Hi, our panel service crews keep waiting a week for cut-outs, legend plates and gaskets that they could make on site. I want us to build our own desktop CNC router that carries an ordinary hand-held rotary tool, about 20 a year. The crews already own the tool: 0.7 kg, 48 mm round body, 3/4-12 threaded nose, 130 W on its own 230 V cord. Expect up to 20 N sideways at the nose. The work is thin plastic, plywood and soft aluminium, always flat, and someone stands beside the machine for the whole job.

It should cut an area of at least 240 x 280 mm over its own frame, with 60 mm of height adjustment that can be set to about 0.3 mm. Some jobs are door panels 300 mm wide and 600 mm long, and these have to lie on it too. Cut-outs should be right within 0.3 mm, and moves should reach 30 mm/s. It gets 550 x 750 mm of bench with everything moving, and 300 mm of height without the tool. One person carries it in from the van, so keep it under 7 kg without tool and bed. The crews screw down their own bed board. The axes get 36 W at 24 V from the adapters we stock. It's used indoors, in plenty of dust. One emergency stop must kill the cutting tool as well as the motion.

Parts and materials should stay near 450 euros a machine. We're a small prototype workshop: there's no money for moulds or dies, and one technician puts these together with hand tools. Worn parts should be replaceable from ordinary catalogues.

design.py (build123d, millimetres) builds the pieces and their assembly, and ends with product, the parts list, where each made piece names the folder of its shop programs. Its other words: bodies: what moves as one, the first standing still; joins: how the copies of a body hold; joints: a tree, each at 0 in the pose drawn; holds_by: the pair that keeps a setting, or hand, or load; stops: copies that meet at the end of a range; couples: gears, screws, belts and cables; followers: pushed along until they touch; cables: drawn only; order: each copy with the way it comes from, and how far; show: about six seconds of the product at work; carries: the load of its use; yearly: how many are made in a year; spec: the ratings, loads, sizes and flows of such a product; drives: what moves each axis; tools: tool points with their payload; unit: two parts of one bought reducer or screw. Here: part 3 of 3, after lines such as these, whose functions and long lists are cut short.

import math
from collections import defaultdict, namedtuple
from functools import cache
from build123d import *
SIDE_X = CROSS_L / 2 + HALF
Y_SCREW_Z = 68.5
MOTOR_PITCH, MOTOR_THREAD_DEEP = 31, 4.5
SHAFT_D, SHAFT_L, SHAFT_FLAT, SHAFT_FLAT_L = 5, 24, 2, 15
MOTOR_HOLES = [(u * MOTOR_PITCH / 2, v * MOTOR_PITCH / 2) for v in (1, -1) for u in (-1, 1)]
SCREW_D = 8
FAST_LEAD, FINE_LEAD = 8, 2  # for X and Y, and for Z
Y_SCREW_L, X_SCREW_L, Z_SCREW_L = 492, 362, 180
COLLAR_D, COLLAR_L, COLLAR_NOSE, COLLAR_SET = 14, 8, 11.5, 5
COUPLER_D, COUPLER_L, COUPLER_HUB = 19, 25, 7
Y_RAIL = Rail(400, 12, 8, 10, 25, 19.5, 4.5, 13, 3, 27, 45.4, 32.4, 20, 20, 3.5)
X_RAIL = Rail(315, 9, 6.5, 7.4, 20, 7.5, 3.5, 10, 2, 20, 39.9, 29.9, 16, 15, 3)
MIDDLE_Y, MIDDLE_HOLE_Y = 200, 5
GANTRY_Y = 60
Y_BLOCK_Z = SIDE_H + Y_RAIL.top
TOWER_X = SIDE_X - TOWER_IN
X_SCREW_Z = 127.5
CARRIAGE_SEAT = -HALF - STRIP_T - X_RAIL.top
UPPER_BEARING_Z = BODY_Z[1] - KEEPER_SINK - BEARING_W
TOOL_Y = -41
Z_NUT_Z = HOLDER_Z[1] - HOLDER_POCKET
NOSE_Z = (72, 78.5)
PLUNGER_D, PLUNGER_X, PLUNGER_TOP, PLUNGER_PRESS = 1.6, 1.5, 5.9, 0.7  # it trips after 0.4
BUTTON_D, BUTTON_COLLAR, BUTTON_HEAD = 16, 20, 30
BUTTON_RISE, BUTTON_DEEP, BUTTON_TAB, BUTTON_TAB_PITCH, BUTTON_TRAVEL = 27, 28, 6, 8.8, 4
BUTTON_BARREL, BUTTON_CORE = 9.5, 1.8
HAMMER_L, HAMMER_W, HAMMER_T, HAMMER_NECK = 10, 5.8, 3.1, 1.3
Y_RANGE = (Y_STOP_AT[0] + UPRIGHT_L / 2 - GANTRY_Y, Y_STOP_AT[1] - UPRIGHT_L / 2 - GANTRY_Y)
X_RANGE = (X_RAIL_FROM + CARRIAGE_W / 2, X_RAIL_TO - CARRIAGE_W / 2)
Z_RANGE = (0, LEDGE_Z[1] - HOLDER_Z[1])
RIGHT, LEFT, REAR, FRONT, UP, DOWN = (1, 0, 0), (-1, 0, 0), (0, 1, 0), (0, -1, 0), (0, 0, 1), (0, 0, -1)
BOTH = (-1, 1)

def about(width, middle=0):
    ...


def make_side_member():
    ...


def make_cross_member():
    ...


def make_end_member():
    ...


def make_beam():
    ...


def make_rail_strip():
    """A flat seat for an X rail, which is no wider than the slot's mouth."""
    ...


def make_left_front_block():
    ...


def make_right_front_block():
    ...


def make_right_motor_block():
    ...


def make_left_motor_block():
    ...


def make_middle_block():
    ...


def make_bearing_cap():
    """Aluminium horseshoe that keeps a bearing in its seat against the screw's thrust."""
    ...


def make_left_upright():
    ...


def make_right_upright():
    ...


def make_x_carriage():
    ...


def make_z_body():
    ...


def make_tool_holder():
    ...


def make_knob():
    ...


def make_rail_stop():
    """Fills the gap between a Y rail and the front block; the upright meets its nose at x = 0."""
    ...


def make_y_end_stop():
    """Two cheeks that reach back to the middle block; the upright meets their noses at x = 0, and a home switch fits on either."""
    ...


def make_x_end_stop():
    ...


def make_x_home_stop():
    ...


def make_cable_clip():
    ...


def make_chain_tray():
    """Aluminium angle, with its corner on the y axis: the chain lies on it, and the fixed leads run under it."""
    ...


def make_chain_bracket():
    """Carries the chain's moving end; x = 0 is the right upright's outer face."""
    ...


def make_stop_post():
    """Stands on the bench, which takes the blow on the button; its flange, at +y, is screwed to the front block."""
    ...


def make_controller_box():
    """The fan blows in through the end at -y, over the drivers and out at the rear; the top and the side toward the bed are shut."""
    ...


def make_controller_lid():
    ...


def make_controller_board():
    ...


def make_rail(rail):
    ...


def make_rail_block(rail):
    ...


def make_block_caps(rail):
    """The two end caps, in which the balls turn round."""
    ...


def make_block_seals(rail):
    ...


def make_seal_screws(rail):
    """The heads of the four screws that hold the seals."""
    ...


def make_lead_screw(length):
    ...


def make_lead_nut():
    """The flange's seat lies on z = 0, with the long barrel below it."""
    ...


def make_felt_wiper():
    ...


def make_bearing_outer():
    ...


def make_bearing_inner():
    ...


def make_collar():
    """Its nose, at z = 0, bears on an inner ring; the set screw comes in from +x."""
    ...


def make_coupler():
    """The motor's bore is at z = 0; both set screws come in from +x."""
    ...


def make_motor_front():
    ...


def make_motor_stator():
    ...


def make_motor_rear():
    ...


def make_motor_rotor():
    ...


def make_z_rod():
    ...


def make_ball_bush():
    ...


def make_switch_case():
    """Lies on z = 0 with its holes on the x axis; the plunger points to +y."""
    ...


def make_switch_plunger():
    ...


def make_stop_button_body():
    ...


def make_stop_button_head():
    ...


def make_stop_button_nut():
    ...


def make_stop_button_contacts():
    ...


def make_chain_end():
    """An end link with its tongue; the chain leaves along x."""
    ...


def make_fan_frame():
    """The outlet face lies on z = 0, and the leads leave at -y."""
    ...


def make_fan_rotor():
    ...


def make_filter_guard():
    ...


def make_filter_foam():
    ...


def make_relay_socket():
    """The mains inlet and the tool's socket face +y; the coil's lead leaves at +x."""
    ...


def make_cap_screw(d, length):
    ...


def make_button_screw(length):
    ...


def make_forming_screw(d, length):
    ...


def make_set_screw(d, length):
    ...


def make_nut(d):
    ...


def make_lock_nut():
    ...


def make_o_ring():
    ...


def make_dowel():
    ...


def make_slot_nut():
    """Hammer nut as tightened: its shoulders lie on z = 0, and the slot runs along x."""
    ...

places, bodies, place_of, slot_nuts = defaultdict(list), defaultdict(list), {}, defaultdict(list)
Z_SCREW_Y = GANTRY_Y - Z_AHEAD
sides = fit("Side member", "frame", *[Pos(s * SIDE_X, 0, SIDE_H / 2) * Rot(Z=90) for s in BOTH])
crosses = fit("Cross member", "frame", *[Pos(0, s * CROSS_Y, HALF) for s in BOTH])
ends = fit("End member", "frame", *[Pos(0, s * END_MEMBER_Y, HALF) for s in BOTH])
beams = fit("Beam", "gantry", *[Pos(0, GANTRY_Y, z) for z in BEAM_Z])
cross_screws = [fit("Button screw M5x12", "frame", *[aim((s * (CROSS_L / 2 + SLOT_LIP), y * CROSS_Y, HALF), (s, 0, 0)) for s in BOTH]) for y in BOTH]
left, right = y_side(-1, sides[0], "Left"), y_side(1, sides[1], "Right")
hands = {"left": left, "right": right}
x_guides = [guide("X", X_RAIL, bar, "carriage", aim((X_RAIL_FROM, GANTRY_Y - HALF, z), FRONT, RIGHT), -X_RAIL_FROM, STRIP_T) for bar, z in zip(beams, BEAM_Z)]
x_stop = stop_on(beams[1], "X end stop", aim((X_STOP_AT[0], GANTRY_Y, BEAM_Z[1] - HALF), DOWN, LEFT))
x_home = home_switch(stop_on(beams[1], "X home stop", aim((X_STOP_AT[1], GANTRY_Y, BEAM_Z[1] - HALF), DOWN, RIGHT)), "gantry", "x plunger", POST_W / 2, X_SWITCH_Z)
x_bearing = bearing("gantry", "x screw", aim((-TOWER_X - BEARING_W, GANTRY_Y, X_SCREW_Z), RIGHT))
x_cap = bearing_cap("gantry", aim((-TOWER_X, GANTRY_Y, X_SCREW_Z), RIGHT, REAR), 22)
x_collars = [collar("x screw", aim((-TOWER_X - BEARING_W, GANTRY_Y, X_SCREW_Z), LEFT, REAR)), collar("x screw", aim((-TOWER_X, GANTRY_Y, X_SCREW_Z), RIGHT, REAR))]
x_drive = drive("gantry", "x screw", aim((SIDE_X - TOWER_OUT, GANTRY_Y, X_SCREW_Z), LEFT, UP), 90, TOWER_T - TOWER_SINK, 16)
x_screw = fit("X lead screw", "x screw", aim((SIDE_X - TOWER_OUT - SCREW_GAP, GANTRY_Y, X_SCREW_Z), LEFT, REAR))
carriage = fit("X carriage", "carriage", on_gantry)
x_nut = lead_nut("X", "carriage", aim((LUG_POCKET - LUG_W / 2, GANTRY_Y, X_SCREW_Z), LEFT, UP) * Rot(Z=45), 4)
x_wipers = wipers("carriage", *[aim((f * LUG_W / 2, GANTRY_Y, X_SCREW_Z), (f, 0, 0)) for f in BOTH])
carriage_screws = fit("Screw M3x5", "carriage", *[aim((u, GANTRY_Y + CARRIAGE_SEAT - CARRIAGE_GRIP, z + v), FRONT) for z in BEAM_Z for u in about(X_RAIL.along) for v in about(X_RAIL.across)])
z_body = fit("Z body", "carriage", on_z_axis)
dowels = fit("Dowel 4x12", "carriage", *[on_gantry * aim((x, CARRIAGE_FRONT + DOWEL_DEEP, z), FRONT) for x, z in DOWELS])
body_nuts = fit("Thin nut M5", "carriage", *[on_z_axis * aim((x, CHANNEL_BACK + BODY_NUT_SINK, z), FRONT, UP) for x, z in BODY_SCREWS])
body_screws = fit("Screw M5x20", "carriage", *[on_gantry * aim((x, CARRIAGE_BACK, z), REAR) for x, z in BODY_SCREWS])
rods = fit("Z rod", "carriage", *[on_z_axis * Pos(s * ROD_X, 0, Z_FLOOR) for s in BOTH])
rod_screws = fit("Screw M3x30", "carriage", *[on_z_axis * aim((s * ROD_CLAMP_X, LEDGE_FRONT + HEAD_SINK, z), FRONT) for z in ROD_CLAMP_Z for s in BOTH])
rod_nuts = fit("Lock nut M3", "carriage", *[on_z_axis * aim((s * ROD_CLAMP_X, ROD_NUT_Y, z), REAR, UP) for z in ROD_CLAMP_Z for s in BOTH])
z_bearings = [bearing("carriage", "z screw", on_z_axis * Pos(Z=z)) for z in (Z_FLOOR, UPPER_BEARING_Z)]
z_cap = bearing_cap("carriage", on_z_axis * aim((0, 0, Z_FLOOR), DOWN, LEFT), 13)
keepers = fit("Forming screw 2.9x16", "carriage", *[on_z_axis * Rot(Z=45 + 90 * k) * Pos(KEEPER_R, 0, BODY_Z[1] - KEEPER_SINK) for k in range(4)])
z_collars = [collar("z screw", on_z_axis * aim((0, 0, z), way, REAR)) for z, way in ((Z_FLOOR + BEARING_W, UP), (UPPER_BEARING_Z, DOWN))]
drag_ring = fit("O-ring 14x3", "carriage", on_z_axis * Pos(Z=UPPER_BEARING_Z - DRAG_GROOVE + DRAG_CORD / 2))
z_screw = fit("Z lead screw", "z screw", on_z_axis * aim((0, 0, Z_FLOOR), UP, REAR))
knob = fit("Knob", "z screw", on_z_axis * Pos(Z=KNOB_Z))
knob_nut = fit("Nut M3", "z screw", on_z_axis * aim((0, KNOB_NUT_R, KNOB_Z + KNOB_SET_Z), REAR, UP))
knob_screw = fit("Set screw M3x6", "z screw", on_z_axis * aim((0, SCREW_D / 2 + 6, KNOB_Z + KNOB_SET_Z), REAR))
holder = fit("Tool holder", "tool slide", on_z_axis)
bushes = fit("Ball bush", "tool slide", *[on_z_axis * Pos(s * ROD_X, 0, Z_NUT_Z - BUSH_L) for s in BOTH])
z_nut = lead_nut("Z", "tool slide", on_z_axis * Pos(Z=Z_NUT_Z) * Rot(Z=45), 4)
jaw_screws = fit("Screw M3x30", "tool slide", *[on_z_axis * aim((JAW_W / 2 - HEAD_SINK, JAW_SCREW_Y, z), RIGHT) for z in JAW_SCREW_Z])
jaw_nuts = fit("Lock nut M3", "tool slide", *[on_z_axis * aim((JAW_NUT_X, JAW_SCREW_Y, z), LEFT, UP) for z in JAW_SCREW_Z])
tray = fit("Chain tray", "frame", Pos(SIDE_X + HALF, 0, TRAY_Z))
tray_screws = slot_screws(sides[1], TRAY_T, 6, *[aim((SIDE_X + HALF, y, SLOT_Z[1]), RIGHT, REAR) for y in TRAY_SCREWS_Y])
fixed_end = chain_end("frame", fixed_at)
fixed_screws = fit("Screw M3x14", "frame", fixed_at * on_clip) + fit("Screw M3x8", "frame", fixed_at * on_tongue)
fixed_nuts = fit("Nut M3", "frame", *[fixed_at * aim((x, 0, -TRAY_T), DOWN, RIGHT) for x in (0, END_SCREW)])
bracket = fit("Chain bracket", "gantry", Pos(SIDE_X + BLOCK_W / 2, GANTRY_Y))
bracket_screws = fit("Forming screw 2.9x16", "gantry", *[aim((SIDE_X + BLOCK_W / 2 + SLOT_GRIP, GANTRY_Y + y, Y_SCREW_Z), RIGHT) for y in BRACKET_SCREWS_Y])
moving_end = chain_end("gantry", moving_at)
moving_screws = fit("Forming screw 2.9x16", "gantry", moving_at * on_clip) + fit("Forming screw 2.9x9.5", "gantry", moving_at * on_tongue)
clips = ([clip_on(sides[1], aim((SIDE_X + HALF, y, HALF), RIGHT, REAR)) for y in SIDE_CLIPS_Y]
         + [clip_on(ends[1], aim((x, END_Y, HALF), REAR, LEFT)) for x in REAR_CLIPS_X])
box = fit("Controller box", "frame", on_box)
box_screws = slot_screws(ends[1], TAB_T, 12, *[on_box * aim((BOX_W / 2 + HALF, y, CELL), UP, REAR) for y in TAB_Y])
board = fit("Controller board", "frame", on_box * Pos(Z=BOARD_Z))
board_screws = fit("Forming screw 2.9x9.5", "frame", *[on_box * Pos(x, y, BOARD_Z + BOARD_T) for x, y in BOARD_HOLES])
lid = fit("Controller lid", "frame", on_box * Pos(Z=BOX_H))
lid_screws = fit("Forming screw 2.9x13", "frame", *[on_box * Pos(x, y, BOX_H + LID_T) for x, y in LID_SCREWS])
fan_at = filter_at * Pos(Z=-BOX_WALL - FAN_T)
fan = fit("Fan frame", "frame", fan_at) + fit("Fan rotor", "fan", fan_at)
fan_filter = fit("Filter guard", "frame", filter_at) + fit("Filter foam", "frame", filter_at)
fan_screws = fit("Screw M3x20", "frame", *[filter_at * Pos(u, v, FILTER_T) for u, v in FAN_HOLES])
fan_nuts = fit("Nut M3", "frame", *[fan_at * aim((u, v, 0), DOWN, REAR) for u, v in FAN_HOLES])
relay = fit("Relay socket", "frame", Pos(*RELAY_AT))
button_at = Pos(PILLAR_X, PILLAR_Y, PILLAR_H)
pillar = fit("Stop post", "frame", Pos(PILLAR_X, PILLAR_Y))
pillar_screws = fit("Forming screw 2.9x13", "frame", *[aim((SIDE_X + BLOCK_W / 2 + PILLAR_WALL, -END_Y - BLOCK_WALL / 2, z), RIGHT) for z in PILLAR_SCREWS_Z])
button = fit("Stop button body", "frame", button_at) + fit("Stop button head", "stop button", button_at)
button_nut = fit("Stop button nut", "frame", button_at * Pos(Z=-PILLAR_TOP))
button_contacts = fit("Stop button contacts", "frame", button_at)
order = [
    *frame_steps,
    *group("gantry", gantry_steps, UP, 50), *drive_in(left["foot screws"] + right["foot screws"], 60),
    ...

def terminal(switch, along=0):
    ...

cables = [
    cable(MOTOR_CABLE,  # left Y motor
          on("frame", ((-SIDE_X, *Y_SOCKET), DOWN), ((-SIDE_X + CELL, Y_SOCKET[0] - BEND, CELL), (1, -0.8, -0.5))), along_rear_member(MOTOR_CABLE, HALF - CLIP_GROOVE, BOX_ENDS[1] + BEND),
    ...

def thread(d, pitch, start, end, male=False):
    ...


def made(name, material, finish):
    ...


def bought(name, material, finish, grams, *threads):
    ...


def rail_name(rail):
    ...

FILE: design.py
def rail_pieces(axis, rail, grams_a_metre, block_grams):
    name = rail_name(rail)
    holes = [thread(3, 0.5, (u, v, rail.top), (u, v, rail.top - rail.thread)) for u in about(rail.along) for v in about(rail.across)]
    return {f"{axis} rail": bought(name, "bearing steel", "ground steel", round(grams_a_metre * rail.length / 1000)),
            f"{axis} rail block": bought(name, "bearing steel", "ground steel", block_grams, *holes),
            f"{axis} block caps": bought(name, "acetal", "#1f4a2c plastic", 3), f"{axis} block seals": bought(name, "rubber NBR", "#a31c1c rubber", 0.5)}


def lead_screw_pieces(axis, lead, length):
    name = f"lead screw Tr8 x {lead} with flanged nut, {length} long"
    return {f"{axis} lead screw": bought(name, "steel", "#1c1c1c blackened steel", round(0.31 * length)), f"{axis} lead nut": bought(name, "brass", "brass", 12)}


MOTOR = "NEMA stepper motor 17, 42 x 40, D shaft 5, 0.42 N m, 1.7 A"
SWITCH = "subminiature microswitch 12.8 x 6.5 x 5.8, 3 A 125 V"
BUTTON = "emergency stop button 16 mm, 30 mm head, twist release, 1 NC, 5 A"
FAN = "axial fan 40 x 40 x 10, 24 V, 11 m3/h"
FILTER = "fan filter 40 x 40, guard with open-cell foam pad"
STANDARD = {"Dowel": "ISO2338", "Thin nut": "ISO4035", "Screw": "ISO4762", "Button screw": "ISO7380", "Set screw": "ISO4026", "Forming screw": "TAPPING", "Nut": "ISO4032", "Lock nut": "ISO10511", "O-ring": "ORING"}
PRINTS = {
    "#a8a69c plastic": ("Left front block", "Right front block", "Left motor block", "Right motor block", "Middle block", "Rail stop", "Y end stop", "X end stop", "X home stop", "Cable clip", "Chain bracket", "Stop post", "Controller box", "Controller lid"),
    "#d8d5c8 plastic": ("Left upright", "Right upright"),
    "#5c5a55 plastic": ("X carriage", "Z body", "Tool holder", "Knob"),
}
pieces = {
    **{k: v for name in ("Side member", "Cross member", "End member", "Beam") for k, v in made(name, "aluminium 6063-T6", "#d6d3c6 anodised aluminium").items()},
    **{k: v for finish, names in PRINTS.items() for name in names for k, v in made(name, "PETG", finish).items()},
    **made("Bearing cap", "aluminium 5052-H32", "aluminium"),
    **made("Rail strip", "stainless steel 304", "stainless steel"),
    **made("Chain tray", "aluminium 6063-T6", "aluminium"),
    **made("Controller board", "FR4", "green"),
    **rail_pieces("Y", Y_RAIL, 650, 50), **rail_pieces("X", X_RAIL, 380, 23),
    "Y seal screws": bought(rail_name(Y_RAIL), "steel", "blackened steel", 0.3),
    **lead_screw_pieces("Y", FAST_LEAD, Y_SCREW_L), **lead_screw_pieces("X", FAST_LEAD, X_SCREW_L), **lead_screw_pieces("Z", FINE_LEAD, Z_SCREW_L),
    "Felt wiper": bought("felt ring 7 x 23 x 2", "felt", "grey foam", 0.2),
    "Bearing outer ring": {"bought": "BEARING 608"},
    "Bearing inner ring": {"bought": "BEARING 608"},
    "Lock collar": bought("lock collar 8 x 14 x 8", "mild steel", "blackened steel", 6, thread(3, 0.5, (COLLAR_D / 2, 0, COLLAR_SET), (SCREW_D / 2, 0, COLLAR_SET))),
    "Coupler": bought("flexible shaft coupling 5 to 8, 19 x 25", "aluminium", "aluminium", 14, *[thread(4, 0.7, (COUPLER_D / 2, 0, z), (r, 0, z)) for r, z in ((SHAFT_D / 2, COUPLER_HUB / 2), (SCREW_D / 2, COUPLER_L - COUPLER_HUB / 2))]),
    "Motor front bell": bought(MOTOR, "die-cast aluminium", "aluminium", 30, *[thread(3, 0.5, (u, v, 0), (u, v, -MOTOR_THREAD_DEEP)) for u, v in MOTOR_HOLES]),
    "Motor stator": bought(MOTOR, "laminated steel", "black paint", 160),
    "Motor rear bell": bought(MOTOR, "die-cast aluminium", "aluminium", 30),
    "Motor rotor": bought(MOTOR, "stainless steel 303", "ground steel", 60),
    "Z rod": bought("hardened and ground linear shaft 8 h6 x 155", "bearing steel", "ground steel", 61),
    "Ball bush": bought("linear ball bush 8 x 15 x 45, long, 431 N", "bearing steel", "ground steel", 31),
    "Home switch": bought(SWITCH, "pbt", "black plastic", 0.5),
    "Home switch plunger": bought(SWITCH, "pbt", "red plastic", 0.01),
    "Stop button body": bought(BUTTON, "pa6", "black plastic", 5, thread(BUTTON_D, 1, (0, 0, -BUTTON_BARREL), (0, 0, -0.5), male=True)),
    "Stop button head": bought(BUTTON, "pa6", "red plastic", 6),
    "Stop button nut": bought(BUTTON, "pa6", "grey plastic", 1.5, thread(BUTTON_D, 1, (0, 0, -4), (0, 0, 0))),
    "Stop button contacts": bought(BUTTON, "pa6", "grey plastic", 5),
    "Slot nut": bought("hammer nut for profile 20, slot 6, M3, steel", "mild steel", "zinc steel", 1.3, thread(3, 0.5, (0, 0, HAMMER_NECK), (0, 0, -HAMMER_T))),
    "Chain end link": bought("end link of cable chain 7 x 16, R38, 300 long", "pa6", "black plastic", 2),
    "Fan frame": bought(FAN, "pbt, glass-filled", "black plastic", 9.9),
    "Fan rotor": bought(FAN, "pbt, glass-filled", "dark grey plastic", 6.8),
    "Filter guard": bought(FILTER, "pa6", "black plastic", 3),
    "Filter foam": bought(FILTER, "foam", "black foam", 0.1),
    "Relay socket": bought("relay socket 230 V 10 A, CEE 7/3, fused C14 inlet, insulated case, 24 V DC coil on a lead", "PC-ABS V0", "grey plastic", 130),
    **{name: {"bought": f"{STANDARD[kind]} {size}"} for name in places for kind, _, size in [name.rpartition(" ")] if kind in STANDARD},
}

if __name__ == "__main__":
    assembly = Compound(children=[
        *[at * make_side_member() for at in places["Side member"]],  # Side member
        *[at * make_cross_member() for at in places["Cross member"]],  # Cross member
        *[at * make_end_member() for at in places["End member"]],  # End member
        *[at * make_beam() for at in places["Beam"]],  # Beam
        *[at * make_left_front_block() for at in places["Left front block"]],  # Left front block
        *[at * make_right_front_block() for at in places["Right front block"]],  # Right front block
        *[at * make_left_motor_block() for at in places["Left motor block"]],  # Left motor block
        *[at * make_right_motor_block() for at in places["Right motor block"]],  # Right motor block
        *[at * make_middle_block() for at in places["Middle block"]],  # Middle block
        *[at * make_left_upright() for at in places["Left upright"]],  # Left upright
        *[at * make_right_upright() for at in places["Right upright"]],  # Right upright
        *[at * make_x_carriage() for at in places["X carriage"]],  # X carriage
        *[at * make_z_body() for at in places["Z body"]],  # Z body
        *[at * make_tool_holder() for at in places["Tool holder"]],  # Tool holder
        *[at * make_knob() for at in places["Knob"]],  # Knob
        *[at * make_bearing_cap() for at in places["Bearing cap"]],  # Bearing cap

        *[at * make_rail_stop() for at in places["Rail stop"]],  # Rail stop
        *[at * make_y_end_stop() for at in places["Y end stop"]],  # Y end stop
        *[at * make_x_end_stop() for at in places["X end stop"]],  # X end stop
        *[at * make_x_home_stop() for at in places["X home stop"]],  # X home stop
        *[at * make_cable_clip() for at in places["Cable clip"]],  # Cable clip
        *[at * make_rail_strip() for at in places["Rail strip"]],  # Rail strip
        *[at * make_chain_tray() for at in places["Chain tray"]],  # Chain tray
        *[at * make_chain_bracket() for at in places["Chain bracket"]],  # Chain bracket
        *[at * make_stop_post() for at in places["Stop post"]],  # Stop post
        *[at * make_controller_box() for at in places["Controller box"]],  # Controller box
        *[at * make_controller_lid() for at in places["Controller lid"]],  # Controller lid
        *[at * make_controller_board() for at in places["Controller board"]],  # Controller board
        *[at * make_rail(Y_RAIL) for at in places["Y rail"]],  # Y rail
        *[at * make_rail_block(Y_RAIL) for at in places["Y rail block"]],  # Y rail block
        *[at * make_block_caps(Y_RAIL) for at in places["Y block caps"]],  # Y block caps
        *[at * make_block_seals(Y_RAIL) for at in places["Y block seals"]],  # Y block seals
        *[at * make_seal_screws(Y_RAIL) for at in places["Y seal screws"]],  # Y seal screws
        *[at * make_rail(X_RAIL) for at in places["X rail"]],  # X rail
        *[at * make_rail_block(X_RAIL) for at in places["X rail block"]],  # X rail block
        *[at * make_block_caps(X_RAIL) for at in places["X block caps"]],  # X block caps
        *[at * make_block_seals(X_RAIL) for at in places["X block seals"]],  # X block seals
        *[at * make_lead_screw(Y_SCREW_L) for at in places["Y lead screw"]],  # Y lead screw
        *[at * make_lead_nut() for at in places["Y lead nut"]],  # Y lead nut
        *[at * make_lead_screw(X_SCREW_L) for at in places["X lead screw"]],  # X lead screw
        *[at * make_lead_nut() for at in places["X lead nut"]],  # X lead nut
        *[at * make_lead_screw(Z_SCREW_L) for at in places["Z lead screw"]],  # Z lead screw
        *[at * make_lead_nut() for at in places["Z lead nut"]],  # Z lead nut
        *[at * make_felt_wiper() for at in places["Felt wiper"]],  # Felt wiper
        *[at * make_bearing_outer() for at in places["Bearing outer ring"]],  # Bearing outer ring
        *[at * make_bearing_inner() for at in places["Bearing inner ring"]],  # Bearing inner ring
        *[at * make_collar() for at in places["Lock collar"]],  # Lock collar
        *[at * make_coupler() for at in places["Coupler"]],  # Coupler
        *[at * make_motor_front() for at in places["Motor front bell"]],  # Motor front bell
        *[at * make_motor_stator() for at in places["Motor stator"]],  # Motor stator
        *[at * make_motor_rear() for at in places["Motor rear bell"]],  # Motor rear bell
        *[at * make_motor_rotor() for at in places["Motor rotor"]],  # Motor rotor
        *[at * make_z_rod() for at in places["Z rod"]],  # Z rod
        *[at * make_ball_bush() for at in places["Ball bush"]],  # Ball bush
        *[at * make_switch_case() for at in places["Home switch"]],  # Home switch
        *[at * make_switch_plunger() for at in places["Home switch plunger"]],  # Home switch plunger
        *[at * make_stop_button_body() for at in places["Stop button body"]],  # Stop button body
        *[at * make_stop_button_head() for at in places["Stop button head"]],  # Stop button head
        *[at * make_stop_button_nut() for at in places["Stop button nut"]],  # Stop button nut
        *[at * make_stop_button_contacts() for at in places["Stop button contacts"]],  # Stop button contacts
        *[at * make_chain_end() for at in places["Chain end link"]],  # Chain end link
        *[at * make_fan_frame() for at in places["Fan frame"]],  # Fan frame
        *[at * make_fan_rotor() for at in places["Fan rotor"]],  # Fan rotor
        *[at * make_filter_guard() for at in places["Filter guard"]],  # Filter guard
        *[at * make_filter_foam() for at in places["Filter foam"]],  # Filter foam
        *[at * make_relay_socket() for at in places["Relay socket"]],  # Relay socket
        *[at * make_slot_nut() for at in places["Slot nut"]],  # Slot nut
        *[at * make_dowel() for at in places["Dowel 4x12"]],  # Dowel 4x12
        *[at * make_nut(5) for at in places["Thin nut M5"]],  # Thin nut M5
        *[at * make_nut(2) for at in places["Nut M2"]],  # Nut M2
        *[at * make_nut(3) for at in places["Nut M3"]],  # Nut M3
        *[at * make_lock_nut() for at in places["Lock nut M3"]],  # Lock nut M3
        *[at * make_o_ring() for at in places["O-ring 14x3"]],  # O-ring 14x3
        *[at * make_cap_screw(2, 16) for at in places["Screw M2x16"]],  # Screw M2x16
        *[at * make_cap_screw(3, 5) for at in places["Screw M3x5"]],  # Screw M3x5
        *[at * make_cap_screw(3, 6) for at in places["Screw M3x6"]],  # Screw M3x6
        *[at * make_cap_screw(3, 8) for at in places["Screw M3x8"]],  # Screw M3x8
        *[at * make_cap_screw(3, 12) for at in places["Screw M3x12"]],  # Screw M3x12
        *[at * make_cap_screw(3, 14) for at in places["Screw M3x14"]],  # Screw M3x14
        *[at * make_cap_screw(3, 16) for at in places["Screw M3x16"]],  # Screw M3x16
        *[at * make_cap_screw(3, 20) for at in places["Screw M3x20"]],  # Screw M3x20
        *[at * make_cap_screw(3, 30) for at in places["Screw M3x30"]],  # Screw M3x30
        *[at * make_cap_screw(5, 16) for at in places["Screw M5x16"]],  # Screw M5x16
        *[at * make_cap_screw(5, 20) for at in places["Screw M5x20"]],  # Screw M5x20
        *[at * make_button_screw(12) for at in places["Button screw M5x12"]],  # Button screw M5x12
        *[at * make_button_screw(20) for at in places["Button screw M5x20"]],  # Button screw M5x20
        *[at * make_set_screw(3, 3) for at in places["Set screw M3x3"]],  # Set screw M3x3
        *[at * make_set_screw(3, 6) for at in places["Set screw M3x6"]],  # Set screw M3x6
        *[at * make_set_screw(4, 5) for at in places["Set screw M4x5"]],  # Set screw M4x5
        *[at * make_forming_screw(2.9, 9.5) for at in places["Forming screw 2.9x9.5"]],  # Forming screw 2.9x9.5
        *[at * make_forming_screw(2.9, 13) for at in places["Forming screw 2.9x13"]],  # Forming screw 2.9x13
        *[at * make_forming_screw(2.9, 16) for at in places["Forming screw 2.9x16"]],  # Forming screw 2.9x16
        *[at * make_forming_screw(3.9, 13) for at in places["Forming screw 3.9x13"]],  # Forming screw 3.9x13
        *[at * make_forming_screw(3.9, 22) for at in places["Forming screw 3.9x22"]],  # Forming screw 3.9x22
    ])

product = {
    "name": "DIY rotary tool CNC router",
    "yearly": 20,
    "pieces": pieces,
    "bodies": dict(bodies),
    "joins": [
        *[[rings[0], seat[0], "press"] for rings, seat in (
            (left["front bearing"], left["front"]), (left["middle bearing"], left["middle"]), (right["front bearing"], right["front"]), (right["middle bearing"], right["middle"]),
            (x_bearing, left["upright"]), (z_bearings[0], z_body), (z_bearings[1], z_body))],
        *[[bush, holder[0], "press"] for bush in bushes],
        *[[dowel, carriage[0], "press"] for dowel in dowels],
        *[[wiper, side["upright"][0], "press"] for side in (left, right) for wiper in side["wipers"]],
        *[[wiper, carriage[0], "press"] for wiper in x_wipers],
        *[[rod, z_body[0], "clamp"] for rod in rods],
    ],
    "joints": [
        {"name": "y", "type": "slide", "on": "frame", "moves": "gantry", "at": [SIDE_X, GANTRY_Y, Y_BLOCK_Z], "axis": REAR, "range": Y_RANGE},
        {"name": "x", "type": "slide", "on": "gantry", "moves": "carriage", "at": [0, GANTRY_Y + CARRIAGE_SEAT, X_SCREW_Z], "axis": RIGHT, "range": X_RANGE},
        {"name": "z", "type": "slide", "on": "carriage", "moves": "tool slide", "at": [0, Z_SCREW_Y, Z_NUT_Z], "axis": UP, "range": Z_RANGE, "holds_by": [z_nut[0], z_screw[0]]},
        *[{"name": side["spindle"], "type": "hinge", "on": "frame", "moves": side["spindle"], "at": [s * SIDE_X, MIDDLE_Y, Y_SCREW_Z], "axis": REAR} for s, side in zip(BOTH, (left, right))],
        {"name": "x screw", "type": "hinge", "on": "gantry", "moves": "x screw", "at": [-TOWER_X, GANTRY_Y, X_SCREW_Z], "axis": RIGHT},
        {"name": "knob", "type": "hinge", "on": "carriage", "moves": "z screw", "at": [0, Z_SCREW_Y, UPPER_BEARING_Z], "axis": DOWN, "holds_by": [drag_ring[0], z_collars[1][0]]},
        *[{"name": f"{hand} switch", "type": "slide", "on": "frame", "moves": f"{hand} plunger", "at": terminal(side["home"]), "axis": REAR, "range": [0, PLUNGER_PRESS]} for hand, side in hands.items()],
        {"name": "x switch", "type": "slide", "on": "gantry", "moves": "x plunger", "at": terminal(x_home), "axis": RIGHT, "range": [0, PLUNGER_PRESS]},
        {"name": "fan", "type": "hinge", "on": "frame", "moves": "fan", "at": tuple(fan_at.position), "axis": RIGHT},
        {"name": "stop", "type": "slide", "on": "frame", "moves": "stop button", "at": tuple(button_at.position), "axis": DOWN, "range": [0, BUTTON_TRAVEL]},
    ],
    "stops": [
        {"joint": "y", "at": Y_RANGE[0], "between": [right["upright"][0], right["front stop"][0]]},
        {"joint": "y", "at": Y_RANGE[1], "between": [right["upright"][0], right["home"]["stop"][0]]},
        {"joint": "x", "at": X_RANGE[0], "between": [carriage[0], x_stop[0]]},
        {"joint": "x", "at": X_RANGE[1], "between": [carriage[0], x_home["stop"][0]]},
        *[{"joint": "z", "at": end, "between": [holder[0], z_body[0]]} for end in Z_RANGE],
    ],
    "couples": [
        *[{"follows": side["spindle"], "drive": "y", "ratio": -360 / FAST_LEAD, "between": [side["screw"][0], side["nut"][0]], "unit": True} for side in (left, right)],
        {"follows": "x screw", "drive": "x", "ratio": -360 / FAST_LEAD, "between": [x_screw[0], x_nut[0]], "unit": True},
        {"follows": "knob", "drive": "z", "ratio": 360 / FINE_LEAD, "between": [z_screw[0], z_nut[0]], "unit": True},
    ],
    "followers": [
        *[{"joint": f"{hand} switch", "between": [side["home"]["switch"][1], side["upright"][0]], "toward": -1} for hand, side in hands.items()],
        {"joint": "x switch", "between": [x_home["switch"][1], carriage[0]], "toward": -1},
    ],
    # Microstepped at a crest of 1.5 A, a motor gives 0.26 N m at rest and 0.2 N m at 250 rpm; the four-start screws pass on 65% of it.
    "drives": [
        {"joint": "y", "by": [right["drive"]["motor"][1], right["drive"]["motor"][3]], "rated": 200, "peak": 270, "speed": 33},  # both Y motors together, with the right one named
        {"joint": "x", "by": [x_drive["motor"][1], x_drive["motor"][3]], "rated": 100, "peak": 135, "speed": 33},
    ],
    "tools": [{"on": holder[0], "at": [0, Z_SCREW_Y + TOOL_Y, NOSE_Z[0]], "payload_kg": 0.7}],
    # Supply: an outside adapter, 24 V 2.5 A, at the barrel socket J1, through the slow 2 A fuse F1 in its holder. The electrolytic C8 behind it keeps a live plug from ringing.
    # Motor rail, 24 V 1.5 A: through the stop button's closed contact on J7 (two cores of 0.5 mm2), and the 5 ohm thermistor R8, which holds the inrush to 5 A.
    # The button cuts all three drivers and the tool's relay. Loss of the rail pulls the abort input A0 low, so its release starts nothing.
    # Logic, 5 V 0.5 A: from the step-down module U1, through the diode D2 that keeps USB out of it, to the Nano A4 and the drivers. G-code comes by the Nano's USB socket.
    # Right Y motor: driver A1, plug J2. Left Y motor: A2, J3. X motor: A3, J4. Each has its own step and direction lines.
    # Each driver is set to a crest of 1.5 A (2 A at most), with a 3 A plug and four cores of 0.2 mm2. The two leads in the chain are of chain-grade cable.
    # Home switches, normally closed: X on J5 to D9, left Y on J6 to D10, right Y on J8 to D12. Each side of the gantry homes on its own switch, which squares it.
    # Fan, 24 V 0.05 A: on J10, ahead of the stop button. About 5 m3/h carry off 8 W with a rise of 5 K; at 2.5 W and 30 K/W a driver's chip reaches 105 C.
    # Tool, 230 V: the user's rotary tool plugs into the relay socket, whose coil (24 V 0.02 A) is on J9, fed from the motor rail and switched by D11 through Q1.
    # Plugs, one kind for each kind of lead: motors JST XH with 4 pins, home switches XH with 2, relay XH with 3, stop button VH with 2 (latching, 10 A), fan PH with 2.
    # Z is set by hand. The tool's own cord hangs from above.
    "cables": cables,
    "order": order,
    "show": [
        {"move": {"z": 45}, "seconds": 0.8},
        {"move": {"x": -110, "y": -200}, "seconds": 1.2},
        {"move": {"z": 0}, "seconds": 0.8},
        {"move": {"x": 110}, "seconds": 1, "steady": True},
        {"move": {"y": 40}, "seconds": 1, "steady": True},
        {"move": {"x": -110}, "seconds": 1, "steady": True},
        {"move": {"x": 0, "y": 0}, "seconds": 0.7},
    ],
    "spec": {
        "grams": 5850,
        "volts": 24,
        "watts": 36,
        "loads": [{"on": holder[0], "newtons": 20, "way": RIGHT, "at": [0, Z_SCREW_Y + TOOL_Y, NOSE_Z[0]]}],
    },
    "carries": [{"on": holder, "newtons": 7}],
}
